**Ceiling-mounted roll handling crane, 1 t**

**Who and why**
- Film and foil converters change rolls in cleanrooms where floor trucks are unwelcome. They need a crane on one overhead track that lifts a roll by its core and carries it level.

**The load**
- Rated load: 1,000 kg on the core (copper foil). Everyday load: polyester film, about 190 kg.
- Roll 400 mm across and 1,170 mm wide. Core 1,186 mm long with a 127 mm bore.
- Pick up from the floor, and carry with 1,800 mm or more free under the roll.
- Ends level within 10 mm.
- Raise at 3.5 m/min or more. Travel at 15 to 25 m/min.
- Proof load at handover: 125%.

**The building**
- Ceiling steel 3,550 mm above the floor takes four M16 bolts, 76 x 80 mm apart, every 1,800 mm and in the bend.
- Route: 6 m straight, a quarter bend to the left of 1.5 m radius, then 0.3 m. Rolls are also handed over in the bend.
- The structural engineer wants one support from the floor at the bend's entry: four M16 anchors on a 280 mm square, 550 mm to the right of the track.
- Dead weight without the roll: 1,000 kg at most.
- Supply: 200 V, three phases and earth.

**Cleanroom and safety**
- No oil or wear dust may fall on the film. Surfaces can be wiped.
- Operated from the floor, with no control cable hanging in the aisle.
- The load stays up when power fails, and an overload can't be lifted.

**Business**
- 12 cranes a year.
- Works cost under $40,000 each. Dedicated tooling under $8,000 in all.
- Maker: a small crane builder that cuts, welds and machines. Its rolls bend flat bar, but no beams.

---

**What the roll asks of each end**

The core is the only place to hold the roll, so each end carries 500 kg. The roll can also lie off centre. With 1,355 mm between the holding faces and a core of 1,186, it can shift by 84 mm, and one end then takes 56%. I estimate the hanger at 110 kg, so the worst chain carries 560 + 55 = 615 kg, or 6.0 kN. I size the hoists for that.

**Two chains rather than one**

One hoist over a spreader would be cheaper. But its hook would sit about 510 mm above the roll's axis, and a shift of 84 mm would tilt the roll by some 9°. Two hoists, 1,400 mm apart, keep it level by measurement. An absolute encoder on each sheave compares the chains, and a difference of 5 mm stops both.

**A 1.4 m carrier in a 1.5 m bend**

The middle of a 1,400 mm chord lies 173 mm off the bend's centre line, so one rigid carriage can't follow the track. I use two short trolleys joined by a tie bar. Each turns by asin(700/1500) = 28°, and dowels stop the swivel at 30°. The hoist hangs on the swivel pin, right over its chain. A ball-bearing swivel at the chain's end lets the hanger turn too.

The pin is 30 mm across, with flats 20 apart and a 12 mm eye. That leaves about 309 mm², so 6.9 kN (chain load and hoist) gives 22 MPa.

**A track from flat bar**

A rolled beam is the obvious track, but this shop can't bend one. I weld the I-section from flat bar: flanges 125 x 12 and a web of 8, in S235. The curved flanges are rolled on edge. Depth is 250 mm, because 100 mm wheels and the conductor rail must fit one above the other beside the web. Bending asks less: 13.3 kN amid 1,800 mm gives 6.0 kN m, or 15 MPa. In the bend the load hangs up to 139 mm off the line between supports; the flanges alone take that twist at 80 MPa, and a wheel adds some 40, of S235's 235. Flanges of 20 mm would add some 130 kg and break the weight limit.

Wheels would grind paint into dust, so they are stainless and run on stainless strips 3 mm thick. Guide rollers steer beside the lower flange, with 1.5 mm of play. Hooks hang 6 mm over the treads in case a wheel or axle fails.

**Enough grip to travel**

One 0.4 kW brake gearmotor on the far trolley drives two geared wheels. Its 172 rpm through 17:46 gives 20 m/min. Rolling at 1% of the weight and a 2 s ramp ask 133 + 226 N, or 360 N. With the roll shifted away from the drive, the far trolley carries about 610 kg, and two of its four wheels grip with 450 N at a friction of 0.15. The motor could push with 1,080 N, so grip sets the limit.

At full speed the carrier brings 75 J to the end stops, or about 3.6 kN at each of two rubber buffers squeezed by 21 mm, if they were linear. But rubber 30 mm high stiffens steeply before that, so longer buffers must be chosen by their energy curve. Half of that total passes through the tie bar. Its 60 x 12 section buckles at 9.1 kN, and the real peak must stay well below.

**Inside each hoist**

The 7.1 x 21 chain runs over a five-pocket sheave with a radius of 33.4 mm. The worst chain asks 6.0 kN x 33.4 mm = 200 N m. Three spur stages give 74.5:1. At 85% efficiency and the inverter's limit of 3.55 N m, the sheave gets 225 N m. The motor is rated at 6 N m, and 1,420 rpm lifts at 4 m/min.

A friction clutch stops overloads: 2 x 0.07 x 5.1 kN x 22 mm = 16 N m, or about 250 N m at the sheave. The 32 N m spring-applied brake sits on the load's side of the clutch, so a slipping clutch can't drop the roll. The load asks 12 N m of it.

The gears are of case-hardened 16MnCr5. Case halves and cover are sand cast in A356. Die casting would give thinner walls, but at 24 of each a year its dies alone would pass the tooling aim. Draft is 1.5° or more, and joint faces and bearing seats are milled. At each joint one dowel has a round hole and the other a slot, so the distance between them needn't match.

**Catching what falls**

A stainless cover and dust tray enclose each hoist. A fabric bellows hides the load chain, from 120 mm long at carrying height to 2,300 mm at full reach, and the slack chain drops into a closed bucket. The gear case has lip seals, a rubber gasket and a closed expansion chamber in place of a vent. The hoist motors have fins and no fan.

**Holding the core**

Air-expanded chucks would centre the roll but need a supply on the hanger. I use solid stainless plugs, 80 mm across, pushed in by hand. In a 127 mm bore they enter even when 23 mm out of line. A sprung keeper drops into a groove and locks each plug.

I take the core to bear on the plugs 220 mm inside the arms, so 960 mm apart. With the roll against one arm, that plug takes 9.81 kN x 564 / 960 = 5.8 kN and loads its arm with 5.8 kN x 220 mm = 1.28 kN m. The 15 mm arm plate with its ribs then sees about 95 MPa at the foot. A 75 x 6 tube through both arms takes the same moment at 62 MPa and keeps the arms upright.

**Power and commands**

A four-pole conductor rail feeds the carrier, as a trailing cable would hang in the aisle. The control box rides on the near hoist. Cables to the far hoist hang in a slack loop from the tie bar, long enough for the swivel. Commands come by radio. The stop has two channels: one drops the contactor, the other takes away the inverters' torque. Either closes the brakes.

**Making twelve a year**

Plates and covers are laser cut, and the covers bent, so they need no dies. Bosses, plugs and shafts are turned. The gear guard is sintered from nylon powder, which spares a mould. The travel motor, the hoist motors' stators and rotors, brakes, bearings, chain and switchgear are bought.

**Assembly and service**

Straight, curve and column arrive painted and are bolted together on site. The trolleys run on from the open end, then come end stops and tie bar. Each hoist is built, filled with 1 l of oil and covered on the bench, and hangs from one shoulder screw. Tray and hanger follow. The tray unscrews from below. The clutch is set through a port in the gear case, by turning the brake shaft's hexagon.

**Check against the brief**

- **Rated load:** met by calculation except at the arms' welds, also with the roll against one arm (200 of 225 N m, and 95 MPa in the arm of 304's 210). The weld at its ribs' foot has to be worked out.
- **Proof load:** to be tested. Centred, it asks 223 of 225 N m, which is thin; off centre it asks more than the inverter's limit. For the handover alone the overload stop is set at 1,300 kg, or 7.3 N m for both motors together, and each hoist's limit at 3.8 N m, or 241 N m at the sheave and still under the clutch's 250, with the load centred. The 85% efficiency behind this has to be checked first, by the motors' torque at the rated load, and so has the clutch's slip, only 4% above that limit.
- **Pick-up and clearance:** met. The plugs' axes reach down to 115 mm, and 2,071 mm is free under a raised roll.
- **Level:** the trip is set at 5 mm; the overrun is to be tested.
- **Speeds:** met by ratio, at 4 and 20 m/min. Near the end stops travel is held to 5 m/min.
- **Building and supply:** bolt patterns, route and voltage are met. At the far stop the roll has turned by about 62°, not 90°; a square hand-over needs more track. In the bend itself rolls can be lowered, as the swivels' 30° covers the 28°.
- **Weight:** estimated at 890 to 940 kg, to be weighed.
- **Cleanliness:** not met yet, and to be tested once the tray is in. Wheels and current collectors run in the open, and the control box has a filter fan. What wheels and collector shoes shed lands on the rail's flange, and the film hangs under it between the trolleys. A tray on the tie bar, as wide as the roll, must catch what drops there; its room under the rail has to be worked out, as the far trolley's tow beam passes 3 mm over the tie bar and cables climb beside it. The travel gears' guard is open beside the flange and must be shown to hold its grease. Paint and sheet can be wiped; the bellows' fabric folds and the travel motor's fins need a coated cloth and a smooth hood.
- **Floor control, power failure:** met in layout by radio and spring brakes; to be tested at handover.
- **Overload:** not shown yet. Each hoist's own limit stops a centred load only from about 1,260 kg, and the clutch slips at about 1.4 times the rating. So in service the inverters must add up both motors' torques and stop the lift at 6.3 N m, which the model's controls don't do yet. With the hanger, 1,100 kg asks 11.9 kN x 33.4 mm / (74.5 x 0.85) = 6.3 N m wherever the roll lies, and the rated load 5.7 N m, a gap that hangs on the 85%. How close the stop comes, and what the start of a lift adds, has to be tested.
- **Cost and tooling:** not costed. Flat-bar track, sand castings, cut sheet and bought drives serve them, but both sums, patterns included, have to be worked out.

Nothing locates the roll along the plugs. Against one arm, the other plug is still 68 mm deep in the core. A hard stop can slide the roll against an arm and crush a hand, so a clip-on collar on each plug must fill the 84 mm between arm and core. That costs a hand movement at each roll change. How the collar holds on the plug, and comes off before the plug is drawn, has to be worked out.

**Still open**

- The model below doesn't yet have the plug collars, the tie bar's tray, longer buffers, the bellows' coated cloth, the travel motor's smooth hood or the summed overload stop.
- Collars, tray, buffers, wipeable surfaces, the arms' welds, the costing and the test of the overload stop hold up its release.

design.py (build123d, millimetres) builds the pieces and their assembly, and ends with product, the parts list, where each made piece names the folder of its shop programs. Its other words: bodies: what moves as one, the first standing still; joins: how the copies of a body hold; joints: a tree, each at 0 in the pose drawn; couples: gears, screws, belts and cables; springs: their two ends; cables: drawn only; order: each copy with the way it comes from, and how far; show: about six seconds of the product at work; stands: false if it is held, hung or bolted down; mounted: what a wall, door or bench holds; slings: cloth or cord fast to two bodies; carries: the load of its use; yearly: how many are made in a year; spec: the ratings, loads, sizes and flows of such a product; drives: what moves each axis; tools: tool points with their payload; fills: oil, gas, sand, potting or vacuum in a vessel, not drawn. Part 1 of 5:

FILE: design.py
"""Cleanroom roll handling crane, 1 t: two enclosed chain hoists in tandem on a ceiling monorail.

x lies across the track, y along it, z up. The near load chain hangs at x = 0, y = 0.
"""
from functools import cache
from math import acos, asin, atan2, cos, degrees, hypot, pi, radians, sin, sqrt, tan

from build123d import *


def polar(radius, angle, centre=(0, 0)):
    return (centre[0] + radius * cos(radians(angle)), centre[1] + radius * sin(radians(angle)))


def halfway(a, b, share=0.5):
    return (a[0] + (b[0] - a[0]) * share, a[1] + (b[1] - a[1]) * share)


def bearing_of(a, b):
    return degrees(atan2(b[1] - a[1], b[0] - a[0]))


def belt_angle(a, b):
    """Where the tangent from circle a to circle b, each (centre, radius), touches both, going anticlockwise."""
    return bearing_of(a[0], b[0]) - degrees(acos((a[1] - b[1]) / hypot(b[0][0] - a[0][0], b[0][1] - a[0][1])))


PITCH = {3: 0.5, 4: 0.7, 5: 0.8, 6: 1, 8: 1.25, 10: 1.5, 12: 1.75, 16: 2, 20: 2.5}  # ISO metric coarse
CLEAR = {3: 3.4, 4: 4.5, 5: 5.5, 6: 6.6, 8: 9, 10: 11, 12: 13.5, 16: 18}  # ISO 273, medium

# ---------------------------------------------------------------- track
RAIL_Z = 3300  # underside of the rail over the floor
FLANGE_W, FLANGE_T, WEB_T, RAIL_H = 125, 12, 8, 250
RAIL_TOP = RAIL_Z + RAIL_H
TREAD_X, TREAD_W, TREAD_T = 15, 45, 3  # stainless running strips
TREAD_Z = RAIL_Z + FLANGE_T + TREAD_T
TREAD_SCREW_X, TREAD_SCREW_Y = TREAD_X + TREAD_W / 2, [-1435 + 270 * k for k in range(21)]  # their tips stand in pairs under the rail
TRACK_START = -1700  # the near end
CURVE_Y, CURVE_R, TANGENT = 4300, 1500, 300
JOINT_Y = CURVE_Y - TANGENT  # straight, curve and column come into the cleanroom apart, painted, and are bolted together there
STRAIGHT = JOINT_Y - TRACK_START
FISH, FISH_T, FISH_Z = (240, 90), 8, 3375  # a fish plate on each side of the web
FISH_SCREWS = [(-95, 25), (-40, -25), (40, 25), (95, -25)]  # each plate's heads, staggered against those of the other
FISH_THREADS = [(-y, z) for y, z in FISH_SCREWS]
CEILING_HOLES, CEILING_Y = (76, 80), [-1550 + 1800 * k for k in range(4)]  # four bolts into the ceiling's steel at each, shimmed level
COLUMN, COLUMN_WALL, COLUMN_AT = 200, 6, (550, 4160)
FOOT, FOOT_T, FOOT_HOLES = 360, 20, 280  # for the building's four M16 floor anchors
CANTILEVER_H, CANTILEVER_L = 100, 700  # above the ceiling panels
PAD_L, PAD_T, SHIM_T, PAD_HOLES = 320, 15, 3, (CEILING_HOLES[0], 260)  # the cantilever's plate, and the shims that level the rail under it
COLUMN_TOP = RAIL_TOP + SHIM_T + PAD_T
HOLDER_Z, HOLDER_SCREWS = 1100, [(0, 90), (0, 130)]  # the radio transmitter's holder on the column
CONDUCTOR_Z, CONDUCTOR_H, CONDUCTOR_X = 3469, 74, (-36, -18)
CONDUCTOR_START, POLE_PITCH, POLE_SLOT, COPPER_X = TRACK_START + 110, 18, 9, (-29, -26)
POLES = [POLE_PITCH * (k - 1.5) for k in range(4)]  # L1, L2, L3 and earth
CLIP_Y, CLIP_ANGLE = [-1450 + 480 * k for k in range(12)], 15  # degrees between the clips on the curve
STOP_LEG, STOP_T, STOP_H, STOP_Z, STOP_HOLES = 120, 12, 90, 3365, (45, 95)  # end stops, for 3.6 kN at each buffer
BUFFER_D, BUFFER_H = 40, 30
TRAVEL = (-1100, 2830)  # from the near buffers to the curve
MAGNET_Y, MAGNET_ANGLE, MAGNET = -705, 13, (30, 16)  # they trip the travel switch 500 before either pair of buffers
RAIL_EARTH = (-1660, 3390)  # y and z of the rail's earth screw

# ---------------------------------------------------------------- trolleys
SPAN = 1400  # between the load chains
WHEEL_D, WHEEL_W, WHEEL_X, WHEELBASE = 100, 42, 16, 140
AXLE_Z = TREAD_Z + WHEEL_D / 2
PLATE_X, PLATE_T, PLATE_L, PLATE_LOW, PLATE_HIGH = 95, 12, 300, 3222, 3420
PLATE_OUT = PLATE_X + PLATE_T
WHEEL_SEAT = 6  # from the wheel's inner face to its first bearing
TRAVEL_MODULE, TRAVEL_PINION, TRAVEL_WHEEL, TRAVEL_GEAR_X = 2.5, 17, 46, (72, 90)
TRAVEL_RISE = sqrt((TRAVEL_MODULE * (TRAVEL_PINION + TRAVEL_WHEEL) / 2) ** 2 - (WHEELBASE / 2) ** 2)
TRAVEL_PINION_W, TRAVEL_SHAFT, TRAVEL_PILOT = 22, 16, 50
AXLE_SPOTS = [(s * WHEELBASE / 2, 0) for s in (-1, 1)]  # on a side plate: along the track, above the axles
TRAVEL_MOTOR_SPOTS = [(y, TRAVEL_RISE + z) for y in (-30, 30) for z in (-78, 78)]
YOKE_W, YOKE_H, YOKE_Z, YOKE_BOLT_Y = 80, 50, 3225, 24
YOKE_TOP = YOKE_Z + YOKE_H
ROLLER_D, ROLLER_PLAY = 26, 1.5
ROLLER_X = FLANGE_W / 2 + ROLLER_PLAY + ROLLER_D / 2
ROLLER_BAR_T, ROLLER_BAR_H = 30, 75  # its top lies 3 under the rail, and keeps the trolley from tipping
ROLLER_STUD, ROLLER_SEAT = 23, 11  # of a CF10-1 cam follower: the stud, and its plain shank in a 10 H7 bore
ROLLER_Y = (PLATE_L - ROLLER_BAR_T) / 2
FRAME_BOLT_Z = YOKE_Z + YOKE_H / 2
FRAME_BOLT_SPOTS = [(y, FRAME_BOLT_Z - AXLE_Z) for y in (-ROLLER_Y, -YOKE_BOLT_Y, YOKE_BOLT_Y, ROLLER_Y)]
FRAME_DOWEL_SPOT = (0, FRAME_BOLT_Z - AXLE_Z)
FRAME_THREAD, FRAME_DOWEL_DEPTH, ROLLER_THREAD, STOP_DEPTH, FINGER_DEPTH = 26, 18, 14, 24, 16
SWIVEL, SWIVEL_D, SWIVEL_FLATS, SWIVEL_HEAD = 30, 30, 20, (52, 14)  # degrees each way; pin
SWIVEL_BUSH = (38, 56, 5)  # outside, flange, flange's height
SWIVEL_SEAT = YOKE_TOP + SWIVEL_BUSH[2]
SWIVEL_STOP_R, SWIVEL_STOP_D = 35, 8
PIN_SEAT = 7.97  # the reamed hole that grips a hardened pin of 8
SWIVEL_STOPS = [polar(SWIVEL_STOP_R, s * (SWIVEL + degrees(asin(SWIVEL_STOP_D / SWIVEL_STOP_R)))) for s in (-1, 1)]
DROP_T, DROP_BASE, DROP_LEG_X, DROP_TIP_X, DROP_HOOK = 10, (3252, 3292), 70, 30, (TREAD_Z + 6, TREAD_Z + 28)  # drop stops, whose hooks reach over the flange
DROP_SCREWS = [(x, sum(DROP_BASE) / 2) for x in (-45, 45)]
TOW_Y, TOW_Z, TOW_SIDE, TOW_L, TOW_SCREW_X = 220, 3237, 30, 400, 45
TOW_GAP = TOW_Y - TOW_SIDE / 2 - PLATE_L / 2
CLEAT, CLEAT_HOLES, CLEAT_THREAD = (36, 30, 40), (-9.5, 9.5), 14  # the cable cleat on the tow beam's left end
TIE_T, TIE_W, TIE_Z = 12, 60, 3207
TIE_BUSH, TIE_EYES = (34, 42, 2), [(0, 0), (0, SPAN)]  # outside, flange, flange's height; the eyes lie on the swivel pins, so the chains keep their span on the curve
TIE_BUSH_L, TIE_WASHER_T = 16, 3.5  # the bush stands out of the bar and carries a washer under the yoke, so the end play doesn't hang on the plate's thickness
BIGHT_EYES = [(0, 400), (0, SPAN - 250)]  # the cables' support chain hangs between them
SPACER = (10, 20)  # tube
UPRIGHT_GAP, UPRIGHT_T = 26, 6
UPRIGHT_X = PLATE_OUT + UPRIGHT_GAP
UPRIGHT_SPOTS = [(-105, -65), (-105, 20), (-15, -27), (110, -27)]  # the last two hold the junction box as well
SWITCH_SPOT, SWITCH_X = (UPRIGHT_SPOTS[0][0], CONDUCTOR_Z - AXLE_Z), (45, 135)  # the travel switch, on the near trolley's right side
GUARD_R, GUARD_WALL, GUARD_X, GUARD_PILOT = 62.5, 3, 62, (4.8, 18)
GUARD_SCREWS = [(y, 71) for y, _ in AXLE_SPOTS]
DRIVE_EARTH = (-115, 0)  # the drive plate's earth screw
COLLECTOR_Y = -140
COLLECTOR_SPOTS = [(COLLECTOR_Y, CONDUCTOR_Z - AXLE_Z + z) for z in (-27, 27)]
JUNCTION, JUNCTION_LID, JUNCTION_AT = (200, 105, 78), 15, (45, 3338)
JUNCTION_GLANDS = (-22, 22)

# ---------------------------------------------------------------- hoists
# A hoist's pieces are drawn with z along the shafts (across the track) and the origin on the sheave's axis.
CHAIN_D, CHAIN_PITCH, CHAIN_W, POCKETS = 7.1, 21, 23.6, 5  # EN 818-7 load chain
CHAIN_R = POCKETS * CHAIN_PITCH / pi
HOIST_Z, LIFT = 3092, 2180  # the plugs come down to 115 over the floor
STAGES = [(1.25, 17, 77), (1.5, 19, 83), (2.5, 17, 64)]  # module, pinion and wheel, from the motor on: 74.5 to 1
CENTRES = [m * (a + b) / 2 for m, a, b in STAGES]
SHEAVE_AT = (0, 0)
LAY_AT = polar(CENTRES[2], 0)
BRAKE_AT = polar(CENTRES[1], 20, LAY_AT)
MOTOR_AT = polar(CENTRES[0], -70, BRAKE_AT)
SHEAVE_D, SHEAVE_W, SHEAVE_GROOVE, POCKET_FLOOR, POCKET = 76, 36, (41, 9), 27.5, (37, 25)
SHEAVE_SHOULDER, SHEAVE_SEAT = 24.3, 41.3  # the sheave's bearings lie between these, on both sides, close behind the guides
DRAFT, STOCK, CAST_R = 1.5, 2.5, 3  # of the castings
CASE_TOP, CASE_FLOOR, CASE_RIM, CASE_BACK = 105, 53, 117.6, 50
GASKET_T, GASKET_SQUEEZE = 0.5, 0.1
CASE_OUTLINE = [(-102, -108, 30), (276, -108, 60), (264, 109, 45), (-102, 109, 30)]  # corners and their radii
GEAR_ROOM, CASE_WALL, RIM_BOSS = [(SHEAVE_AT, 87), (MOTOR_AT, 26), (BRAKE_AT, 55)], 10, 18
RIM = [(centre, r + 8) for centre, r in GEAR_ROOM]
RIM_TOP = [polar(r, belt_angle(RIM[2], RIM[0]), centre) for centre, r in (RIM[2], RIM[0])]
RIM_LOW = [polar(r, belt_angle(RIM[0], RIM[1]), centre) for centre, r in RIM[:2]]
RIM_SCREWS = [*RIM_TOP, halfway(*RIM_TOP), RIM_LOW[0], halfway(*RIM_LOW), polar(RIM[0][1], 150), polar(RIM[0][1], 215),
              polar(RIM[1][1], -55, MOTOR_AT), polar(RIM[2][1], 5, BRAKE_AT)]
RIM_DOWELS = [polar(RIM[0][1], 247), halfway(*RIM_TOP, 0.25)]
CASE_SCREWS, CASE_DOWELS = [(-80, 82), (-80, -82), (40, 84), (228, 80), (92, 22)], [(-80, 45), (190, 84)]
CASE_RECESS = [(112, 14, 12), (250, 14, 12), (246, 62, 12), (112, 62, 12)]
CASE_CLAMPS, COVER_CLAMPS = [(-90, 64), (-90, -64), (160, -96), (212, 92)], [(-80, 80), (-80, -80), (256, 10)]  # holes that bolt the castings to the mill's fixture
CLAMP_SINK, EAR_D = (14, 5), 28  # their sinks, and the cover's ears
GUIDE_T, GUIDE_R, GUIDE_LOW = 24, 56, -104
SHEAVE_ROOM = (SHEAVE_D + 4, SHEAVE_W / 2 + 1, 50)  # in the guide: across, deep, and across at the hub
GUIDE_FLANK = [(66, -35, 30), (122, -85, 12)]  # round the slack chain's way to the bucket
SLACK_START, SLACK_R, SLACK_ANGLE = -15, 70, 45
CHANNEL = (26, 9)  # the cross through which the links run
STRIPPER_W, STRIPPER_T, STRIPPER_TIP, STRIPPER_PINS = 40, 8, -10.5, [(-8, -55), (-8, -90)]
STRIPPER_ROOM, STRIPPER_PIN_L, STRIPPER_HOLE = STRIPPER_T / 2 + 0.25, 70, 6.2  # the stripper's pins pass through both guides into the case halves
HANG_AT, HANG_POCKET, HANG_PIN, HANG_HEAD, HANG_THREAD = (-CHAIN_R, 80), 57, 12, 33, (22, 18.5)
HANG_DEPTH, GUIDE_PLAY = SWIVEL_FLATS / 2 + 0.05, 0.15
HANG_HOLE = HANG_PIN + 0.1  # in the chain case: the suspension screw carries it, and the dowels locate it
SWIVEL_LOW = HOIST_Z + HANG_POCKET + 6
LID_SCREW_X, LID_SCREW_Y = 32, (-25, 180)
COVER_FACE = CASE_RIM + GASKET_T - GASKET_SQUEEZE
COVER_T, BRAKE_FACE, BRAKE_D, BRAKE_H = 10, 146, 150, 60
BRAKE_SCREWS = [polar(66, 46 + 120 * k) for k in range(3)]
OIL_PORTS = [(0, 58), (0, -70)]  # expansion chamber, drain
OIL_LITRES = 1  # in each gear case: all three wheels and the clutch's linings dip into it
MOTOR_D, MOTOR_END, STATOR_D, STACK, ROTOR_D, ROTOR_SEAT = 150, -205, 125, (-165, -75), 74.4, 28
MOTOR_SCREWS = [polar(69, 45 + 90 * k) for k in range(4)]
FIN_ROOT, FIN_GAP, FIN_PITCH, FINS, STATOR_SCREW_Z = 136, 6, 10, 10, -122
SHIELD_T, SENSOR_SHAFT, SENSOR_GAP, SENSOR_THREAD, MOTOR_THREAD, LEAD_HOLE = 17, 10, 9, 10, 15, 12
SENSOR_FLAT, FLAT_POCKET = 4, 2  # the sensors' flats, from the axis; that of the sheave lies in line with this pocket
PRELOAD_H = 1.5  # the wave washer behind the motor's floating bearing
ENCODER_SCREWS, LIMIT_SCREWS = [(-37, 0), (37, 0)], [(0, -44), (0, 44)]
CONNECTOR_AT, CONNECTOR_SCREWS, CASE_EARTH = (-78, -15), [(0, -36), (0, 36)], (-45, -80)
FLOOR_BEARING, RING_ROOM, SHEAVE_WAY, BRAKE_WAY, END_FLOAT = CASE_FLOOR - 14, 36, 50, 31, 0.5
SEALS, SEAL_W = {18: 35, 25: 40, 35: 55}, 7  # DIN 3760: shaft: seat
CASE_THREAD, RIM_THREAD, LID_THREAD, BRAKE_THREAD, FRAME_GRIP = 22, 17, 16, 13, 14
CASE_DOWEL_DEPTH, RIM_DOWEL_DEPTH, COVER_DOWEL_DEPTH = 12.5, 12, 8
DOWEL_SLOT = (2, 0.04)  # chain case and gear cover take one dowel in a reamed hole, and the other in a slot this much longer and wider (width +-0.02)
TIGHT, SLIDING, KEY_GRIP = 0.012, 0.012, 0.02  # a ring that turns is tight (m5, M7), an outer ring that stands slides (H7); P9 keyseats
CLUTCH_D, CLUTCH_HUB, CLUTCH_FACE, CLUTCH_END, LINING_D, LINING_T, PRESSURE_T = 54, 35, 87.5, 92, 52, 1.5, 3
CLUTCH_SLOT, SPRING_T, SPRING_H = (6.4, 3), 2, 2.65
PORT_ANGLE, PORT_Z = 35, 61  # the port in the gear case's wall, in line with the slots of the clutch's nut
BRAKE_SEAL, BRAKE_SEAT, BRAKE_HUB, BRAKE_HUB_AF, BRAKE_HEX = 18, 16, (149, 177), 32, (13, 181, 193)  # the brake shaft steps down to a hexagon: flats, from, to
CLUTCH_BORE, ROTOR_FIT = CLUTCH_HUB + 0.05, ROTOR_SEAT + 0.04
WHEEL_FACES = [(73, CLUTCH_FACE - LINING_T), (93, 115), (57, 89)]  # of the three stages
PINION_FACES = [(70.5, 88.5), (CLUTCH_END, COVER_FACE), (55.5, 90.5)]
OUTPUT_SEAT, OUTPUT_HUB, LAY_SEAT = 32, 102, 25
WINDOW_D, OUTPUT_WINDOWS = 24, [polar(51, 30 + 60 * k) for k in range(6)]
SHEAVE_KEY, LAY_KEY, CLUTCH_KEY, BRAKE_KEY = (10, 36, 79), (8, 18, 104), (6, 28, 72), (5, 25, 163)  # width, length, middle
TRAVEL_KEY = (5, 16, 81)
KEYS = {5: (5, 3), 6: (6, 3.5), 8: (7, 4), 10: (8, 5)}  # DIN 6885: width: height, depth in the shaft

# ---------------------------------------------------------------- covers
TRAY_W, TRAY_Y, TRAY_Z, TRAY_RIM, SHEET = 530, (-190.5, 320.5), 2970, 18, 2
LID_Z = HOIST_Z + CASE_TOP + SHEET
POST_D, POST_THREAD, POST_SPOTS = 16, 16, [(x, y) for x in (-180, 180) for y in (-25, 115)]
LID_SPOTS = [(x, y) for x in (-LID_SCREW_X, LID_SCREW_X) for y in LID_SCREW_Y]
NEAR_INLETS, FAR_INLETS = [(236, 3020), (236, 3062)], [(-30, 3008), (-70, 3008)]  # x and z in the front wall
GLAND_HOLE = 16.3
BUCKET_W, BUCKET_H, BUCKET_T, BUCKET_Y, BUCKET_MOUTH, BUCKET_FLOOR, BUCKET_LIP = 140, 210, 1.5, 202, 180, 120, 24
SLACK_OPENING = (BUCKET_W - 20, BUCKET_MOUTH + 4)  # in the tray; its edge stands back, so that the slack chain slides on the bucket's round lip
LIP_SCREWS = [(x, BUCKET_MOUTH / 2 + 15) for x in (-45, 45)]
BUCKET_SCREWS = [(x, BUCKET_Y + s * y) for x, y in LIP_SCREWS for s in (-1, 1)]
BELLOWS_D, BELLOWS_BORE, BELLOWS_H, FOLDS, FOLD_SEAM = 160, 64, 120, 32, 6
CUFF_D, CUFF_H, CUFF_LIP, CLOTH = 136, 14, 4, 1
COLLAR_BORE, COLLAR_SCREWS = 100, [polar(59, 30 + 120 * k) for k in range(3)]

# ---------------------------------------------------------------- control box: x across, y up, z toward its door
BOX, BOX_T, BOX_Y, BOX_Z = (436, 251, 171), 1.5, -196, 3126
DOOR, DOOR_FACE, SEAL_T = (441, 256, 16), 179, 10
BRACKET_X, BRACKET_T, BRACKET_LOW = (-252, 205), 6, 3000
BOX_SCREWS, BRACKET_EARTH = [(x, y) for x in (-194, 194) for y in (-98, 48)], (-237, -113)
BACK_GLANDS = [(x, 100) for x in (-195, -165, -135, 165, 195)]
SIDE_GLANDS = [(38, 105), (4, 70), (-30, 105)]  # y and z in the right wall
PANEL, PANEL_Y, PANEL_T, PANEL_GAP = (404, 194), -15, 4, 8.5
PANEL_SCREWS, PANEL_POST = [(x, y) for x in (-194, 194) for y in (-72, 72)], 7.1  # on standoffs clinched into the box
PANEL_FACE = BOX_T + PANEL_GAP + PANEL_T
INVERTERS, INVERTER_SCREWS = [(-8 + 74 * k, 14) for k in range(3)], [(0, -59), (0, 59)]
DIN_RAILS, DIN_L, DIN_SCREWS = [(-115, 45), (-115, -66)], 142, [(-45, 0), (45, 0)]  # 27 or more is free in front of every terminal
BOARD, BOARD_AT, BOARD_LIFT = (150, 52, 1.6), (66, -82), 8
SUPPLY_PLUG, STOP_PLUG, COIL_PLUG, BRAKE_PLUGS = (-56, 19), (-56, -19), (-34, -19), [(9 + 36 * k, 19) for k in (-1, 0, 1)]
STANDOFF_HOLE, BOARD_HOLES = 4.2, [(x, y) for x in (-70.5, 70.5) for y in (-21.5, 21.5)]
LATCH_AT, LATCH_CUT, LATCH_SPINDLE, CATCH_Z = (-158, 0), (22, 84), 30, 150
HINGE_AT, HINGE_Y, HINGE_L, HINGE_LEAF, HINGE_HOLES = (226.5, 161), (-80, 80), 32, 3, [(25, 8), (25, 24)]
HINGE_SCREWS = [(y - HINGE_L + along, HINGE_AT[1] - back) for y in HINGE_Y for back, along in HINGE_HOLES]
VENT, FAN_AT, FILTER_AT = 68, (150, 85), (-70, 52)  # the fan in the roof, the inlet filter in the right wall
RESISTOR, RESISTOR_AT, RESISTOR_HOLES, RESISTOR_GAP, ANTENNA_AT = (265, 60, 30), (-30, 55), [(-125, 0), (125, 0)], 8, (-120, 120)  # x and z on the roof
HORN_AT, HORN_D, HORN_L, HORN_HEAD, HORN_NUT = (-70, 135), 22, 35, (30, 8), (27, 6)  # x and z on the roof; its thread and length, its head, and its nut
HORN_HOLE = HORN_D + 0.3  # IEC 60947-5-1
BOX_EARTH, DOOR_EARTH = (178, 41), (170, -85)  # the earth bolt, x and z in the floor; the door's stud
CLINCH_HOLE = 6.4
LOAD_PLATE, LOAD_PLATE_AT = (200, 70, 1), (-116, 90)

# ---------------------------------------------------------------- hanger
BLOCK, BLOCK_R, BLOCK_TOP = (64, 44, 95), 3, TRAY_Z - BELLOWS_H
BLOCK_BOSS = (40, CUFF_H + 0.5)  # the bellows' disc is free to turn on it, under the chain swivel
STUD_L, CHAIN_SWIVEL_D, CLEVIS_D, CLEVIS = 24, 52, 42, (36, 68)  # the chain swivel: its M16 stud, its housing, and its head, from and to
JAW_Z, JAW_GAP = 46, 0.5  # from here up the head is a jaw as wide as the housing, and stands this far clear of it
CHAIN_PIN_Z, CHAIN_PIN_L = CLEVIS[1] - 9.5, 36
OVERRUN, TOP_BUFFER_BORE = 15, 28  # from carrying height until the buffer on the chain meets the hoist
TOP_BUFFER_H = HOIST_Z + GUIDE_LOW - OVERRUN - BLOCK_TOP - CLEVIS[1]
EYE_Z, BAR_Z, PLUG_Z = 2785, 2680, 2295
EYE_PIN = 20
ARM_W, ARM_T, ARM_TOP, ARM_SHOULDER, ARM_CROWN = 190, 15, 2830, 2770, 72
UPPER_BOSS, LOWER_BOSS = (125, 85, -32.5, 82.5), (150, 90, -22.5, 62.5)  # outside, bore, inner face, outer face
RIB_T, OUTER_RIB, INNER_RIB = 15, (62, 40), (22, 15)  # how far each stands out at the top and at the foot, where half a tonne gives 81 MPa
BAR_D, BAR_WALL, BAR_OVERHANG, CAP_D, CAP_T = 75, 6, 203, 112, 12
BAR_SLIDE = BAR_OVERHANG - UPPER_BOSS[3]
PLUG_D, PLUG_HEAD = 80, 85
PLUG_NOSE, PLUG_STROKE = -260, 230  # with the roll against one arm, the other plug is still 68 deep in its core; drawn, each nose is 77 from the centred core
KEEPER_T, KEEPER_SHOULDER, KEEPER_EDGE, KEEPER_SWING, KEEPER_SCREWS = 6, 6.5, 35, 11, [(-36, 57), (36, 57)]
KEEPER_PIN, KEEPER_PIN_D, KEEPER_PIN_L, SPRING_POCKET = (0, 51), 6, 14, (10, 8.5)  # the spring lies under the keeper, in a pocket this wide and deep
KEEPER_SPRING = {"wire": 0.7, "outer": 7, "active_coils": 9, "free_length": 24, "fitted_length": 18}  # 5.6 N on the closed keeper, 12 N on the open one
STOP_SCREW_Z, LOCK_SCREW_Z, LOCK_HOLE, KEEPER_THREAD = 35, 55, 12.5, 13
HANDLE_D, HANDLE_W, HANDLE_H, HANDLE_R = 10, 64, 45, 15
ROLL_D, ROLL_L, CORE_BORE, CORE_D = 400, 1170, 127, 150  # five-inch core
CORE_OUT = 8
ROLL_Z = PLUG_Z - (CORE_BORE - PLUG_D) / 2


# ================================================================ sketches and features that many pieces share
LOW = (Align.CENTER, Align.CENTER, Align.MIN)
HIGH = (Align.CENTER, Align.CENTER, Align.MAX)


def top(z):
    return Plane.XY.offset(z)


def under(z):
    """A face that looks down, with x as it is seen from above, and y the other way round."""
    return Plane((0, 0, z), x_dir=(1, 0, 0), z_dir=(0, 0, -1))


def around(centre, spots):
    return [(centre[0] + x, centre[1] + y) for x, y in spots]


def grid(length, width):
    return [(x * length / 2, y * width / 2) for x in (-1, 1) for y in (-1, 1)]


def both_ways(size):
    return (-size / 2, size / 2)


def holes(face, spots, d, depth):
    """Flat-bottomed holes into a face."""
    flip = -1 if face.z_dir.Z < -0.5 else 1
    with Locations(face), Locations(*[(x, flip * y) for x, y in spots]):
        Cylinder(d / 2, depth, align=HIGH, mode=Mode.SUBTRACT)


def tapped(face, spots, d, depth, pitch=None):
    """Blind threads, each with its core hole three pitches deeper."""
    pitch = pitch or PITCH[d]
    holes(face, spots, d, depth)
    holes(face, spots, core_drill(d, pitch), depth + 3 * pitch)


def core_drill(d, pitch):
    return round(d - pitch + 0.01, 1) if d != 12 or pitch != 1.75 else 10.2


def seat(face, spot, d, depth, lead=0.5):
    """A bore with a lead-in chamfer."""
    holes(face, [spot], d, depth)
    flip = -1 if face.z_dir.Z < -0.5 else 1
    with Locations(face), Locations((spot[0], flip * spot[1])):
        Cone(d / 2, d / 2 + lead, lead, align=HIGH, mode=Mode.SUBTRACT)


def sink_of(d):
    return round(2.24 * d, 2)


def countersunk(face, spots, d, depth):
    """For ISO 10642 screws, into a face that doesn't look down."""
    holes(face, spots, CLEAR[d], depth)
    with Locations(face), Locations(*spots):
        Cone(d / 2, sink_of(d) / 2, (sink_of(d) - d) / 2, align=HIGH, mode=Mode.SUBTRACT)


def slab(x, y, z, mode=Mode.ADD):
    """A box between these limits."""
    with Locations((min(x), min(y), min(z))):
        Box(*(abs(b - a) for a, b in (x, y, z)), align=(Align.MIN,) * 3, mode=mode)


def rod(d, z0, z1, spots=((0, 0),), mode=Mode.ADD):
    with Locations(*[(x, y, z0) for x, y in spots]):
        Cylinder(d / 2, z1 - z0, align=LOW, mode=mode)


def outline(corners, plane=Plane.XY):
    """A face from (x, y) or (x, y, radius) corners."""
    corners = [(Vector(c[0], c[1]), c[2] if len(c) > 2 else 0) for c in corners]
    if sum(a.cross(b).Z for (a, _), (b, _) in zip(corners, corners[1:] + corners[:1])) < 0:
        corners.reverse()
    turns = []
    for (before, _), (here, r), (after, _) in zip(corners[-1:] + corners, corners, corners[1:] + corners[:1]):
        back, on = (before - here).normalized(), (after - here).normalized()
        half = radians(back.get_angle(on)) / 2
        turns.append([here + back * (r / tan(half)), here + (back + on).normalized() * (r / sin(half) - r), here + on * (r / tan(half))] if r else [here])
    edges = []
    for turn, following in zip(turns, turns[1:] + turns[:1]):
        if len(turn) > 1:
            edges.append(Edge.make_three_point_arc(*turn))
        if (turn[-1] - following[0]).length > 1e-6:
            edges.append(Edge.make_line(turn[-1], following[0]))
    return plane * Face(Wire(edges))


def rounded(x, y, radius, plane=Plane.XY):
    return outline([(x[0], y[0], radius), (x[1], y[0], radius), (x[1], y[1], radius), (x[0], y[1], radius)], plane)


def obround(centre, length, width, angle=0, plane=Plane.XY):
    with BuildSketch(plane) as sketch:
        with Locations(centre):
            SlotOverall(length, width, rotation=angle)
    return sketch.sketch


def discs(spots, d, plane=Plane.XY):
    with BuildSketch(plane) as sketch:
        with Locations(*spots):
            Circle(d / 2)
    return sketch.sketch


def belt(circles, grow=0, plane=Plane.XY):
    """What a band round these circles encloses."""
    circles = [(centre, r + grow) for centre, r in circles]
    leave = [belt_angle(a, b) for a, b in zip(circles, circles[1:] + circles[:1])]
    with BuildSketch(plane) as sketch:
        with BuildLine():
            for k, (centre, r) in enumerate(circles):
                ahead = circles[(k + 1) % len(circles)]
                CenterArc(centre, r, leave[k - 1], (leave[k] - leave[k - 1]) % 360)
                Line(polar(r, leave[k], centre), polar(ahead[1], leave[k], ahead[0]))
        make_face()
    return sketch.sketch


def section(start, outside, inside=(), edge=0.5):
    """Half the section of a turned piece. From z = start, each step is (diameter, where it ends); outer corners get a chamfer."""
    def run(steps):
        ends = [start] + [z for _, z in steps]
        return [(d / 2, z) for k, (d, _) in enumerate(steps) for z in ends[k:k + 2]]
    ring = [Vector(*p) for p in run(outside) + run(inside or [(0, outside[-1][1])])[::-1]]
    points = []
    for before, here, after in zip(ring[-1:] + ring, ring, ring[1:] + ring[:1]):
        back, on = before - here, after - here
        size = min(edge, round(0.4 * min(back.length, on.length), 1))
        if here.X > 0 and size >= 0.2 and back.cross(on).Z < 0:
            points += [here + back.normalized() * size, here + on.normalized() * size]
        else:
            points.append(here)
    return outline([(p.X, p.Y) for p in points], Plane.XZ)


def groove(d0, d1, z0, z1):
    revolve(rounded((d0 / 2, d1 / 2), (z0, z1), 0, Plane.XZ), Axis.Z, mode=Mode.SUBTRACT)


def bent(line, t, r, plane):
    """The section of sheet t thick, bent with inner radius r; its one face follows the line, and the metal lies to the left."""
    points = [Vector(*p) for p in line]
    ways = [(b - a).normalized() for a, b in zip(points, points[1:])]
    near, far = [], []
    for p, u, v in zip(points, ways[:1] + ways, ways + ways[-1:]):
        turn = u.cross(v).Z
        left = Vector(-u.Y - v.Y, u.X + v.X) * (t / (1 + u.dot(v)))
        radii = (0, 0) if abs(turn) < 1e-6 else (r + t, r) if turn > 0 else (r, r + t)
        near.append((p.X, p.Y, radii[0]))
        far.append((p.X + left.X, p.Y + left.Y, radii[1]))
    return outline(near + far[::-1], plane)


def pan(x, y, side, end, t):
    """A folded tray on z = 0. The walls at its x limits are 'side' high and reach round those at its y limits, which are 'end' high."""
    bend, gap = 2 * t, 0.5
    extrude(bent([(x[0], side), (x[0], 0), (x[1], 0), (x[1], side)], t, t, Plane.XZ.offset(-y[0] - bend)), y[1] - y[0] - 2 * bend, dir=(0, 1, 0))
    extrude(bent([(y[0], end), (y[0], 0), (y[1], 0), (y[1], end)], t, t, Plane.YZ.offset(x[0] + bend)), x[1] - x[0] - 2 * bend, dir=(1, 0, 0))
    for wall in ((x[0], x[0] + t), (x[1] - t, x[1])):
        slab(wall, y, (bend + t, side))
    for wall in ((y[0], y[0] + t), (y[1] - t, y[1])):
        slab((x[0] + t + gap, x[1] - t - gap), wall, (bend + t, end))


def make_corner_weld(t, high):
    """The filler that shuts a corner of a folded tray, dressed flush outside; the tray lies toward +x and +y."""
    with BuildPart() as p:
        slab((0, 2 * t), (0, 2 * t), (0, 3 * t))
        for plane in (Plane.XZ, Plane.YZ):
            extrude(outline([(0, 0, 2 * t), (3 * t, 0), (3 * t, 3 * t), (0, 3 * t)], plane), 3 * t, both=True, mode=Mode.INTERSECT)
        slab((t, 2 * t), (t, 2 * t), (2 * t, 3 * t), Mode.SUBTRACT)
        extrude(outline([(t, t), (t + 1.3, t), (t, t + 1.3)], top(2 * t)), high - 2 * t)
    return p.part


def tray_corners(x, y):
    """The places of a folded tray's four corner welds."""
    return [Pos(x[i], y[j]) * Rot(0, 0, 90 * k) for k, (i, j) in enumerate(((0, 0), (1, 0), (1, 1), (0, 1)))]


def backlash(module):
    return round(0.05 * module, 2)


def gear(module, teeth, plane):
    """A 20 degree involute gear with a tooth on +x, as a hob leaves it."""
    r, slope, nose = module * teeth / 2, radians(20), 0.3 * module
    half_gap, sunk = pi * module / 4 + backlash(module) / 2, 1.25 * module - nose
    flat = half_gap - sunk * tan(slope) - nose / cos(slope)

    def root(angle):
        lead = sunk / tan(radians(angle))
        x, y = lead + nose * cos(radians(angle)), r - sunk - nose * sin(radians(angle))
        return hypot(x, y), degrees(atan2(x, y) - (lead - flat) / r)

    def flank(radius):
        a = acos(r * cos(slope) / radius)
        return radius, degrees(half_gap / r + tan(a) - a - tan(slope) + slope)

    side = [root(90), root(42), root(20), flank(r), flank(r + module)]
    edges = []
    for k in range(teeth):
        gap, pitch = 360 * (k - 0.5) / teeth, 360 / teeth
        up = [polar(radius, gap + a) for radius, a in side]
        down = [polar(radius, gap + pitch - a) for radius, a in side[::-1]]
        for arc in (up[:3], up[2:], (up[-1], polar(r + module, gap + pitch / 2), down[0]), down[:3], down[2:]):
            edges.append(Edge.make_three_point_arc(*arc))
        edges.append(Edge.make_line(down[-1], polar(side[0][0], gap + pitch + side[0][1])))
    return plane * Face(Wire(edges))


def tip(module, teeth):
    return module * (teeth + 2)


def cut_teeth(module, teeth, z0, z1):
    extrude(gear(module, teeth, top(z0)), z1 - z0, dir=(0, 0, 1))


def meshing(phase, teeth, other, way):
    """How far to turn a gear of 'other' teeth that lies in direction 'way' from one that is turned by 'phase'."""
    return way + 180 + 180 / other + (way - phase) * teeth / other


def keyseat_floor(d, key):
    """DIN 6885 form A, on the +x side of a shaft."""
    width, length, middle = key
    return obround((0, middle), length, width - KEY_GRIP, 90, Plane.YZ.offset(d / 2 - KEYS[width][1]))


def keyseat(d, key):
    extrude(keyseat_floor(d, key), d, mode=Mode.SUBTRACT)


def keyway_top(d, width):
    return d / 2 + KEYS[width][0] - KEYS[width][1] + 0.3


def keyway(d, width, z0, z1):
    slab((0, keyway_top(d, width)), (-width / 2, width / 2), (z0, z1), Mode.SUBTRACT)


def hexagon(across, plane=Plane.XY):
    with BuildSketch(plane) as sketch:
        RegularPolygon(across / 2, 6, major_radius=False)
    return sketch.sketch


# ================================================================ standard parts
@cache
def make_cap_screw(d, length):
    """ISO 4762."""
    head, key = {4: (7, 3), 5: (8.5, 4), 6: (10, 5), 8: (13, 6), 10: (16, 8)}[d]
    with BuildPart() as p:
        revolve(section(-length, [(d, 0), (head, d)], edge=0.4), Axis.Z)
        extrude(hexagon(key, top(d)), -0.55 * d, mode=Mode.SUBTRACT)
    return p.part


@cache
def make_button_screw(d, length):
    """ISO 7380."""
    head, high, key = {3: (5.7, 1.65, 2), 4: (7.6, 2.2, 2.5), 5: (9.5, 2.75, 3), 6: (10.5, 3.3, 4)}[d]
    with BuildPart() as p:
        with BuildSketch(Plane.XZ):
            with BuildLine():
                Polyline((0.35 * d, high), (0, high), (0, -length), (d / 2 - 0.4, -length), (d / 2, 0.4 - length), (d / 2, 0), (head / 2, 0), (head / 2, 0.15 * high))
                RadiusArc((head / 2, 0.15 * high), (0.35 * d, high), -0.6 * head)
            make_face()
        revolve(axis=Axis.Z)
        extrude(hexagon(key, top(high)), -0.6 * high, mode=Mode.SUBTRACT)
    return p.part


@cache
def make_countersunk_screw(d, length):
    """ISO 10642."""
    r, head = d / 2, sink_of(d) / 2
    with BuildPart() as p:
        revolve(outline([(0, 0), (head, 0), (r, r - head), (r, 0.1 * d - length), (0.8 * r, -length), (0, -length)], Plane.XZ), Axis.Z)
        extrude(hexagon(0.625 * d), -0.44 * d, mode=Mode.SUBTRACT)
    return p.part


@cache
def make_eye_bolt():
    """DIN 580 M8."""
    with BuildPart() as p:
        revolve(section(-13, [(8, 0), (20, 6)]), Axis.Z)
        with Locations(Plane.XZ), Locations((0, 18.5)):
            Torus(14, 4)
    return p.part


HEX = {6: (10, 4, 5.2, 6.9), 8: (13, 5.3, 6.8, 9.2), 10: (16, 6.4, 8.4, 11.4), 12: (18, 7.5, 10.8, 14.4), 16: (24, 10, 14.8, 19.6)}  # flats, head, nut, lock nut


@cache
def make_bolt(d, length):
    """ISO 4017."""
    with BuildPart() as p:
        extrude(hexagon(HEX[d][0]), HEX[d][1])
        revolve(section(-length, [(d, 1)], edge=0.6), Axis.Z)
    return p.part


@cache
def make_nut(d):
    """ISO 4032."""
    across, _, high, _ = HEX[d]
    with BuildPart() as p:
        extrude(hexagon(across), high)
        holes(top(high), [(0, 0)], d, high)
    return p.part


@cache
def make_lock_nut(d):
    """ISO 7040."""
    across, _, high, whole = HEX[d]
    with BuildPart() as p:
        extrude(hexagon(across), high)
        revolve(section(1, [(0.94 * across, whole)], edge=1.2), Axis.Z)
        holes(top(whole), [(0, 0)], d, whole)
    return p.part


@cache
def make_gland_nut():
    """ISO 4035 M16x1.5."""
    with BuildPart() as p:
        extrude(hexagon(24), 8)
        holes(top(8), [(0, 0)], 16, 8)
    return p.part


@cache
def make_gland():
    """M16 x 1.5 cable gland."""
    with BuildPart() as p:
        revolve(section(-8, [(16, 0), (15.2, 5.5), (21.2, 20), (17, 25)], edge=1), Axis.Z)
        extrude(hexagon(19), 3.5)
        holes(top(25), [(0, 0)], 10.2, 33)
    return p.part


@cache
def make_ring(bore, outside, high):
    """Washers, linings, spacers and standoffs."""
    with BuildPart() as p:
        rod(outside, 0, high)
        holes(top(high), [(0, 0)], bore, high)
    return p.part


@cache
def make_clinch_nut():
    """Self-clinching M5."""
    with BuildPart() as p:
        revolve(section(-0.9, [(CLINCH_HOLE, 0), (8.7, 2)], [(5, 2)], 0), Axis.Z)
    return p.part


@cache
def make_dowel(d, length):
    """ISO 2338, or hardened to ISO 8734."""
    with BuildPart() as p:
        revolve(section(0, [(d, length)], edge=0.1 * d), Axis.Z)
    return p.part


@cache
def make_set_screw(d, length):
    """ISO 4026."""
    with BuildPart() as p:
        revolve(section(-length, [(d, 0)], edge=0.6), Axis.Z)
        extrude(hexagon(d / 2), -0.6 * d, mode=Mode.SUBTRACT)
    return p.part


SHOULDER_SCREWS = {8: (6, 11, 13, 5.5), 12: (10, 16, 18, 9)}  # ISO 7379: shoulder: thread, its length, head, head's height


@cache
def make_shoulder_screw(d, length):
    thread, reach, head, high = SHOULDER_SCREWS[d]
    with BuildPart() as p:
        revolve(section(-length - reach, [(thread, -length), (d - 0.03, 0), (head, high)], edge=0.4), Axis.Z)
        extrude(hexagon(d / 2, top(high)), -0.6 * high, mode=Mode.SUBTRACT)
    return p.part


@cache
def make_key(width, length):
    """DIN 6885 form A."""
    with BuildPart() as p:
        extrude(obround((0, 0), length, width, 90), KEYS[width][0])
    return p.part


CIRCLIPS = {16: (15.2, 20, 1), 20: (19, 23.2, 1.2), 25: (23.9, 30, 1.2), 30: (28.6, 36, 1.5), 32: (30.3, 38, 1.5), 47: (42, 49.5, 1.75)}  # DIN 471; 47 is DIN 472


@cache
def make_circlip(size):
    bore, outside, thick = CIRCLIPS[size]
    with BuildPart() as p:
        rod(outside, 0, thick)
        holes(top(thick), [(0, 0)], bore, thick)
        slab((-outside, 0), (-0.08 * size, 0.08 * size), (0, thick), Mode.SUBTRACT)
    return p.part


BEARINGS = {6204: (20, 47, 14), 6205: (25, 52, 15), 6207: (35, 72, 17)}


def housing(number):
    return BEARINGS[number][1] + SLIDING


@cache
def make_bearing_ring(number, outer):
    bore, outside, width = BEARINGS[number]
    split = round(bore + 0.32 * (outside - bore), 1)
    with BuildPart() as p:
        revolve(section(0, [(outside if outer else split, width)], [(split + 0.6 if outer else bore, width)], 0.3), Axis.Z)
    return p.part


@cache
def make_lip_seal(shaft):
    """DIN 3760 form A; the lip looks toward +z."""
    r, big = shaft / 2, SEALS[shaft] / 2
    with BuildPart() as p:
        revolve(outline([(r + 1, 0), (big, 0), (big, SEAL_W), (big - 1.5, SEAL_W), (big - 1.5, 1.5), (r + 2.5, 1.5), (r + 2.5, 6), (r + 1, 6), (r, 5)], Plane.XZ), Axis.Z)
    return p.part


# ================================================================ track
# The I-section is welded from flat bars, as no rolled one can be sawn or curved here
def curve_band(x0, x1, lead=TANGENT, plane=Plane.XY):
    """The plan of a strip from x0 to x1 beside the centre line: straight up to the origin, a quarter turn left, and straight on."""
    with BuildSketch(plane) as sketch:
        with BuildLine():
            for x in (x0, x1):
                Line((x, -lead), (x, 0))
                CenterArc((-CURVE_R, 0), CURVE_R + x, 0, 90)
                Line((-CURVE_R, CURVE_R + x), (-CURVE_R - TANGENT, CURVE_R + x))
            Line((x0, -lead), (x1, -lead))
            Line((-CURVE_R - TANGENT, CURVE_R + x0), (-CURVE_R - TANGENT, CURVE_R + x1))
        make_face()
    return sketch.sketch


def on_curve(angle, beyond=0):
    """A place on the curve's centre line, with y along the track."""
    return Pos(-CURVE_R, 0) * Rot(0, 0, angle) * Pos(CURVE_R, beyond)


CURVE_CLIPS = [*(on_curve(angle) for angle in range(0, 91, CLIP_ANGLE)), on_curve(90, 220)]
CURVE_TREAD_SCREWS = [on_curve(0, -265), *(on_curve(angle) for angle in range(0, 91, 10)), on_curve(90, 265)]
CURVE_MAGNET = on_curve(MAGNET_ANGLE)
CURVE_HANGERS = [on_curve(45), on_curve(90, 100)]
NEAR_STOP = Pos(0, TRAVEL[0] - PLATE_L / 2 - BUFFER_H)
FAR_STOP = on_curve(90, TANGENT - STOP_LEG - 10) * Rot(0, 0, 180)
WEB_LOW, WEB_H = RAIL_Z + FLANGE_T, RAIL_H - 2 * FLANGE_T
CEILING_SPOTS = [s for y in CEILING_Y for s in around((0, y - TRACK_START), grid(*CEILING_HOLES))]
PAD_SPOTS = around((0, COLUMN_AT[1] - CURVE_Y), grid(*PAD_HOLES))
TREAD_SPOTS = [(0, y - TRACK_START) for y in TREAD_SCREW_Y]
FLANGE_THREADS = [(s * TREAD_SCREW_X, y) for _, y in TREAD_SPOTS for s in (1, -1)]
WEB_FISH_SPOTS = [(STRAIGHT + y, FISH_Z - WEB_LOW + z) for y, z in FISH_SCREWS + FISH_THREADS if y < 0]
CURVE_FISH_SPOTS = [(y - TANGENT, FISH_Z - WEB_LOW + z) for y, z in FISH_SCREWS + FISH_THREADS if y > 0]
WEB_THREADS = [(y - TRACK_START, z - WEB_LOW) for y, z in [*((y, CONDUCTOR_Z) for y in [*CLIP_Y, MAGNET_Y]), RAIL_EARTH]]
WEB_STOP_SPOTS = [(NEAR_STOP.position.Y - y - TRACK_START, STOP_Z - WEB_LOW) for y in STOP_HOLES]


def curve_tread_spots(side):
    return [tuple((place * Pos(side * TREAD_SCREW_X, 0)).position)[:2] for place in CURVE_TREAD_SCREWS]


def make_flange():
    with BuildPart() as p:
        slab(both_ways(FLANGE_W), (0, STRAIGHT), (0, FLANGE_T))
        holes(top(FLANGE_T), FLANGE_THREADS, 4, FLANGE_T)
    return p.part


def make_top_flange():
    with BuildPart() as p:
        slab(both_ways(FLANGE_W), (0, STRAIGHT), (0, FLANGE_T))
        holes(top(FLANGE_T), CEILING_SPOTS, CLEAR[16], FLANGE_T)
    return p.part


def make_web():
    with BuildPart() as p:
        slab((-WEB_T / 2, WEB_T / 2), (0, STRAIGHT), (0, WEB_H))
        side = Plane.YZ.offset(WEB_T / 2)
        holes(side, WEB_THREADS, 6, WEB_T)
        holes(side, WEB_STOP_SPOTS, CLEAR[12], WEB_T)
        holes(side, WEB_FISH_SPOTS, CLEAR[8], WEB_T)
    return p.part


def make_tread():
    with BuildPart() as p:
        slab((-TREAD_W / 2, TREAD_W / 2), (0, STRAIGHT), (0, TREAD_T))
        countersunk(top(TREAD_T), TREAD_SPOTS, 4, TREAD_T)
    return p.part


def make_curved_flange():
    with BuildPart() as p:
        extrude(curve_band(-FLANGE_W / 2, FLANGE_W / 2), FLANGE_T, dir=(0, 0, 1))
        holes(top(FLANGE_T), curve_tread_spots(1) + curve_tread_spots(-1), 4, FLANGE_T)
    return p.part


def make_curved_top_flange():
    with BuildPart() as p:
        extrude(curve_band(*both_ways(FLANGE_W)), FLANGE_T, dir=(0, 0, 1))
        holes(top(FLANGE_T), PAD_SPOTS, CLEAR[16], FLANGE_T)
        for place in CURVE_HANGERS:
            holes(Plane(place * Pos(0, 0, FLANGE_T)), grid(*CEILING_HOLES), CLEAR[16], FLANGE_T)
    return p.part

def make_curved_web():
    with BuildPart() as p:
        extrude(curve_band(-WEB_T / 2, WEB_T / 2), WEB_H, dir=(0, 0, 1))
        for place in [*CURVE_CLIPS, CURVE_MAGNET]:
            holes(Plane(place * Plane.YZ.offset(WEB_T).location), [(0, CONDUCTOR_Z - WEB_LOW)], 6, 2 * WEB_T)
        holes(Plane(FAR_STOP * Plane.YZ.offset(WEB_T).location), [(-y, STOP_Z - WEB_LOW) for y in STOP_HOLES], CLEAR[12], 2 * WEB_T)
        holes(Plane.YZ.offset(WEB_T / 2), CURVE_FISH_SPOTS, CLEAR[8], WEB_T)
    return p.part


def make_curved_tread(side):
    with BuildPart() as p:
        extrude(curve_band(side * TREAD_X, side * (TREAD_X + TREAD_W)), TREAD_T, dir=(0, 0, 1))
        countersunk(top(TREAD_T), curve_tread_spots(side), 4, TREAD_T)
    return p.part


def make_fish_plate():
    """Its screws are sunk, as the wheels pass close by"""
    with BuildPart() as p:
        extrude(rounded(both_ways(FISH[0]), both_ways(FISH[1]), 5), FISH_T)
        countersunk(top(FISH_T), FISH_SCREWS, 8, FISH_T)
        holes(top(FISH_T), FISH_THREADS, 8, FISH_T)
    return p.part


def make_rail_pad(thick):
    """The plate under the cantilever's nose, or a shim"""
    with BuildPart() as p:
        extrude(rounded(both_ways(FLANGE_W), both_ways(PAD_L), 5), thick)
        holes(top(thick), grid(*PAD_HOLES), CLEAR[16], thick)
    return p.part


def make_column_foot():
    with BuildPart() as p:
        extrude(rounded(both_ways(FOOT), both_ways(FOOT), 15), FOOT_T)
        holes(top(FOOT_T), grid(FOOT_HOLES, FOOT_HOLES) + [(0, 0)], 20, FOOT_T)
    return p.part


def make_hollow_section(width, high, length):
    with BuildPart() as p:
        extrude(rounded(both_ways(width), both_ways(high), 2 * COLUMN_WALL), length)
        extrude(rounded(both_ways(width - 2 * COLUMN_WALL), both_ways(high - 2 * COLUMN_WALL), COLUMN_WALL), length, mode=Mode.SUBTRACT)
    return p.part


COLUMN_FRONT, COLUMN_THREADS = Plane.XZ.offset(COLUMN / 2), around((0, HOLDER_Z - FOOT_T), HOLDER_SCREWS)


def make_column():
    with BuildPart() as p:
        add(make_hollow_section(COLUMN, COLUMN, COLUMN_TOP - FOOT_T))
        holes(COLUMN_FRONT, COLUMN_THREADS, 5, COLUMN_WALL)
    return p.part


def make_transmitter_holder():
    """A pocket, with y up and z off the column"""
    with BuildPart() as p:
        extrude(rounded((-39, 39), (0, 145), 4), 3)
        extrude(rounded((-39, 39), (0, 55), 4), 56)
        slab((-35.5, 35.5), (4, 60), (9, 53), Mode.SUBTRACT)
        holes(top(3), HOLDER_SCREWS, CLEAR[5], 3)
    return p.part


def make_transmitter():
    """Two-step keys for up, down, ahead and back, start and horn, and on its top the stop button"""
    with BuildPart() as p:
        extrude(rounded((-35, 35), (4, 184), 10, top(9.5)), 43)
        rod(20, 50, 55, [(x, y) for x in (-16, 16) for y in (85, 120, 155)])
        head = Plane((0, 184, 31), x_dir=(1, 0, 0), z_dir=(0, 1, 0))
        extrude(discs([(0, 0)], 16, head), 12)
        extrude(discs([(0, 0)], 32, head.offset(12)), 10)
    return p.part


def make_cantilever():
    return make_hollow_section(COLUMN, CANTILEVER_H, CANTILEVER_L)


BUFFER_X = PLATE_X + PLATE_T / 2 - WEB_T / 2


def make_end_stop():
    with BuildPart() as p:
        extrude(outline([(0, 0), (STOP_LEG, 0), (STOP_LEG, STOP_T), (STOP_T, STOP_T), (STOP_T, STOP_LEG), (0, STOP_LEG)]), STOP_H / 2, both=True)
        holes(Plane.YZ.offset(STOP_T), [(y, 0) for y in STOP_HOLES], CLEAR[12], STOP_T)
        holes(Plane.XZ, [(BUFFER_X, 0)], 8, STOP_T)
    return p.part


def make_buffer():
    with BuildPart() as p:
        revolve(section(-STOP_T, [(8, 0), (BUFFER_D, BUFFER_H)], edge=0), Axis.Z)
        fillet(p.edges().sort_by(Axis.Z)[-1], 5)
    return p.part


def make_magnet():
    """Trips the travel switch. The carrier runs into the two end zones in opposite directions, so their magnets turn opposite poles to it"""
    with BuildPart() as p:
        revolve(section(-WEB_T, [(6, 0), MAGNET]), Axis.Z)
    return p.part


def make_conductor_rail():
    lead = CURVE_Y - CONDUCTOR_START
    with BuildPart() as p:
        extrude(curve_band(*CONDUCTOR_X, lead), CONDUCTOR_H / 2, both=True)
        for z in POLES:
            extrude(curve_band(CONDUCTOR_X[0] - 1, COPPER_X[1], lead, top(z)), POLE_SLOT / 2, both=True, mode=Mode.SUBTRACT)
    return p.part


def make_conductor_bar():
    with BuildPart() as p:
        extrude(curve_band(*COPPER_X, CURVE_Y - CONDUCTOR_START), POLE_SLOT / 2, both=True)
    return p.part


def make_conductor_clip():
    base = -CONDUCTOR_X[1] - WEB_T / 2
    with BuildPart() as p:
        slab((-10, 10), both_ways(CONDUCTOR_H + 10), (0, base + 18))
        slab((-10, 10), both_ways(CONDUCTOR_H), (base, base + 18), Mode.SUBTRACT)
        holes(top(base), [(0, 0)], 11, 7)
        holes(top(base), [(0, 0)], CLEAR[6], base)
    return p.part


def make_conductor_cap():
    """Covers the live bars at the far end"""
    with BuildPart() as p:
        extrude(rounded((-25, 15), both_ways(CONDUCTOR_H + 6), 3, Plane.YZ.offset(CONDUCTOR_X[0] - 3)), CONDUCTOR_X[1] - CONDUCTOR_X[0] + 6)
        slab(CONDUCTOR_X, (-25, 0), both_ways(CONDUCTOR_H), Mode.SUBTRACT)
    return p.part


def make_feed_box():
    """The end feed, which is clamped over the conductor rail's end"""
    with BuildPart() as p:
        extrude(rounded((-100, 30), both_ways(CONDUCTOR_H + 12), 5, Plane.YZ.offset(-56)), 46)
        slab(CONDUCTOR_X, (0, 30), both_ways(CONDUCTOR_H), Mode.SUBTRACT)
    return p.part


# ================================================================ trolleys
def side_plate_blank(crown):
    half, low = PLATE_L / 2, PLATE_LOW - AXLE_Z
    extrude(outline([(-half, low, 8), (half, low, 8), (half, 25, 20), *crown, (-half, 25, 20)]), PLATE_T)
    face = top(PLATE_T)
    for spot in AXLE_SPOTS:
        holes(face, [spot], 20, PLATE_T)
    holes(face, FRAME_BOLT_SPOTS, CLEAR[12], PLATE_T)
    holes(face, [FRAME_DOWEL_SPOT], 10, PLATE_T)


def make_side_plate():
    high = PLATE_HIGH - AXLE_Z
    with BuildPart() as p:
        side_plate_blank([(110, high, 20), (-110, high, 20)])
        holes(top(PLATE_T), UPRIGHT_SPOTS, 8, PLATE_T)
    return p.part


def make_drive_plate():
    """Carries the gearmotor"""
    high = TRAVEL_MOTOR_SPOTS[-1][1] + 18
    with BuildPart() as p:
        side_plate_blank([(50, high, 20), (-50, high, 20)])
        seat(top(PLATE_T), (0, TRAVEL_RISE), TRAVEL_PILOT, PLATE_T)
        holes(top(PLATE_T), TRAVEL_MOTOR_SPOTS, 8, PLATE_T)
        holes(top(PLATE_T), GUARD_SCREWS, CLEAR[6], PLATE_T)
        holes(top(PLATE_T), [DRIVE_EARTH], 6, PLATE_T)
    return p.part


def make_gear_guard():
    """Shuts in the travel gears and their grease; it is cut back where the rail's flange passes"""
    def ring(r, z):
        return obround((0, 0), WHEELBASE + 2 * r, 2 * r, 0, top(z))
    with BuildPart() as p:
        extrude(ring(GUARD_R + GUARD_WALL, GUARD_X), PLATE_X - GUARD_X)
        rod(15, TRAVEL_GEAR_X[0], PLATE_X, GUARD_SCREWS)
        extrude(ring(GUARD_R, GUARD_X + GUARD_WALL), PLATE_X, mode=Mode.SUBTRACT)
        holes(under(GUARD_X), AXLE_SPOTS, WHEEL_D + 4, GUARD_WALL)
        slab(both_ways(PLATE_L), (-WHEEL_D, 5 - WHEEL_D / 2), (GUARD_X, TRAVEL_GEAR_X[0]), Mode.SUBTRACT)
        holes(top(PLATE_X), GUARD_SCREWS, *GUARD_PILOT)
    return p.part


def make_switch_bracket():
    """Holds the travel switch toward the web"""
    y, z = SWITCH_SPOT
    with BuildPart() as p:
        extrude(rounded((y - 15, y + 15), (UPRIGHT_SPOTS[0][1] - 15, z + 18), 8), UPRIGHT_T)
        holes(top(UPRIGHT_T), UPRIGHT_SPOTS[:2], CLEAR[8], UPRIGHT_T)
        holes(top(UPRIGHT_T), [SWITCH_SPOT], GLAND_HOLE, UPRIGHT_T)
    return p.part


def make_travel_switch():
    with BuildPart() as p:
        revolve(section(SWITCH_X[0], [(16, SWITCH_X[1])]), Axis.Z)
    return p.part


def ends(x):
    """The two end faces of a bar along x."""
    return [Plane((s * x, 0, 0), x_dir=(0, s, 0), z_dir=(s, 0, 0)) for s in (-1, 1)]


def make_yoke():
    with BuildPart() as p:
        slab(both_ways(2 * PLATE_X), both_ways(YOKE_W), (0, YOKE_H))
        seat(top(YOKE_H), (0, 0), SWIVEL_BUSH[0], YOKE_H)
        holes(top(YOKE_H), SWIVEL_STOPS, PIN_SEAT, STOP_DEPTH)
        for face in ends(PLATE_X):
            tapped(face, [(y, YOKE_H / 2) for y in (-YOKE_BOLT_Y, YOKE_BOLT_Y)], 12, FRAME_THREAD)
            holes(face, [(0, YOKE_H / 2)], 10, FRAME_DOWEL_DEPTH)
    return p.part


ROLLER_SPOTS = [(-ROLLER_X, 0), (ROLLER_X, 0)]
ROLLER_BAR_THREADS = [(x, z - PLATE_LOW) for x, z in [(-TOW_SCREW_X, TOW_Z), (TOW_SCREW_X, TOW_Z), *DROP_SCREWS]]


def make_roller_bar():
    with BuildPart() as p:
        slab(both_ways(2 * PLATE_X), both_ways(ROLLER_BAR_T), (0, ROLLER_BAR_H))
        holes(top(ROLLER_BAR_H), ROLLER_SPOTS, 10, ROLLER_SEAT)
        tapped(top(ROLLER_BAR_H - ROLLER_SEAT), ROLLER_SPOTS, 10, ROLLER_THREAD, 1.25)
        holes(Plane.XZ.offset(ROLLER_BAR_T / 2), ROLLER_BAR_THREADS, 8, ROLLER_BAR_T)
        for face in ends(PLATE_X):
            tapped(face, [(0, FRAME_BOLT_Z - PLATE_LOW)], 12, FRAME_THREAD)
    return p.part


DROP_SPOTS = [(x, z - DROP_BASE[0]) for x, z in DROP_SCREWS]


def make_drop_stop():
    """Reaches round the rail's flange; if a wheel or an axle fails, its hooks land on the treads 6 below"""
    half = [(PLATE_X, DROP_BASE[0], 5), (PLATE_X, DROP_HOOK[1], 10), (DROP_TIP_X, DROP_HOOK[1], 10), (DROP_TIP_X, DROP_HOOK[0], 2), (DROP_LEG_X, DROP_HOOK[0], 5), (DROP_LEG_X, DROP_BASE[1], 5)]
    with BuildPart() as p:
        extrude(outline([(s * x, z - DROP_BASE[0], r) for s in (1, -1) for x, z, r in half[::s]]), DROP_T)
        holes(top(DROP_T), DROP_SPOTS, CLEAR[8], DROP_T)
    return p.part
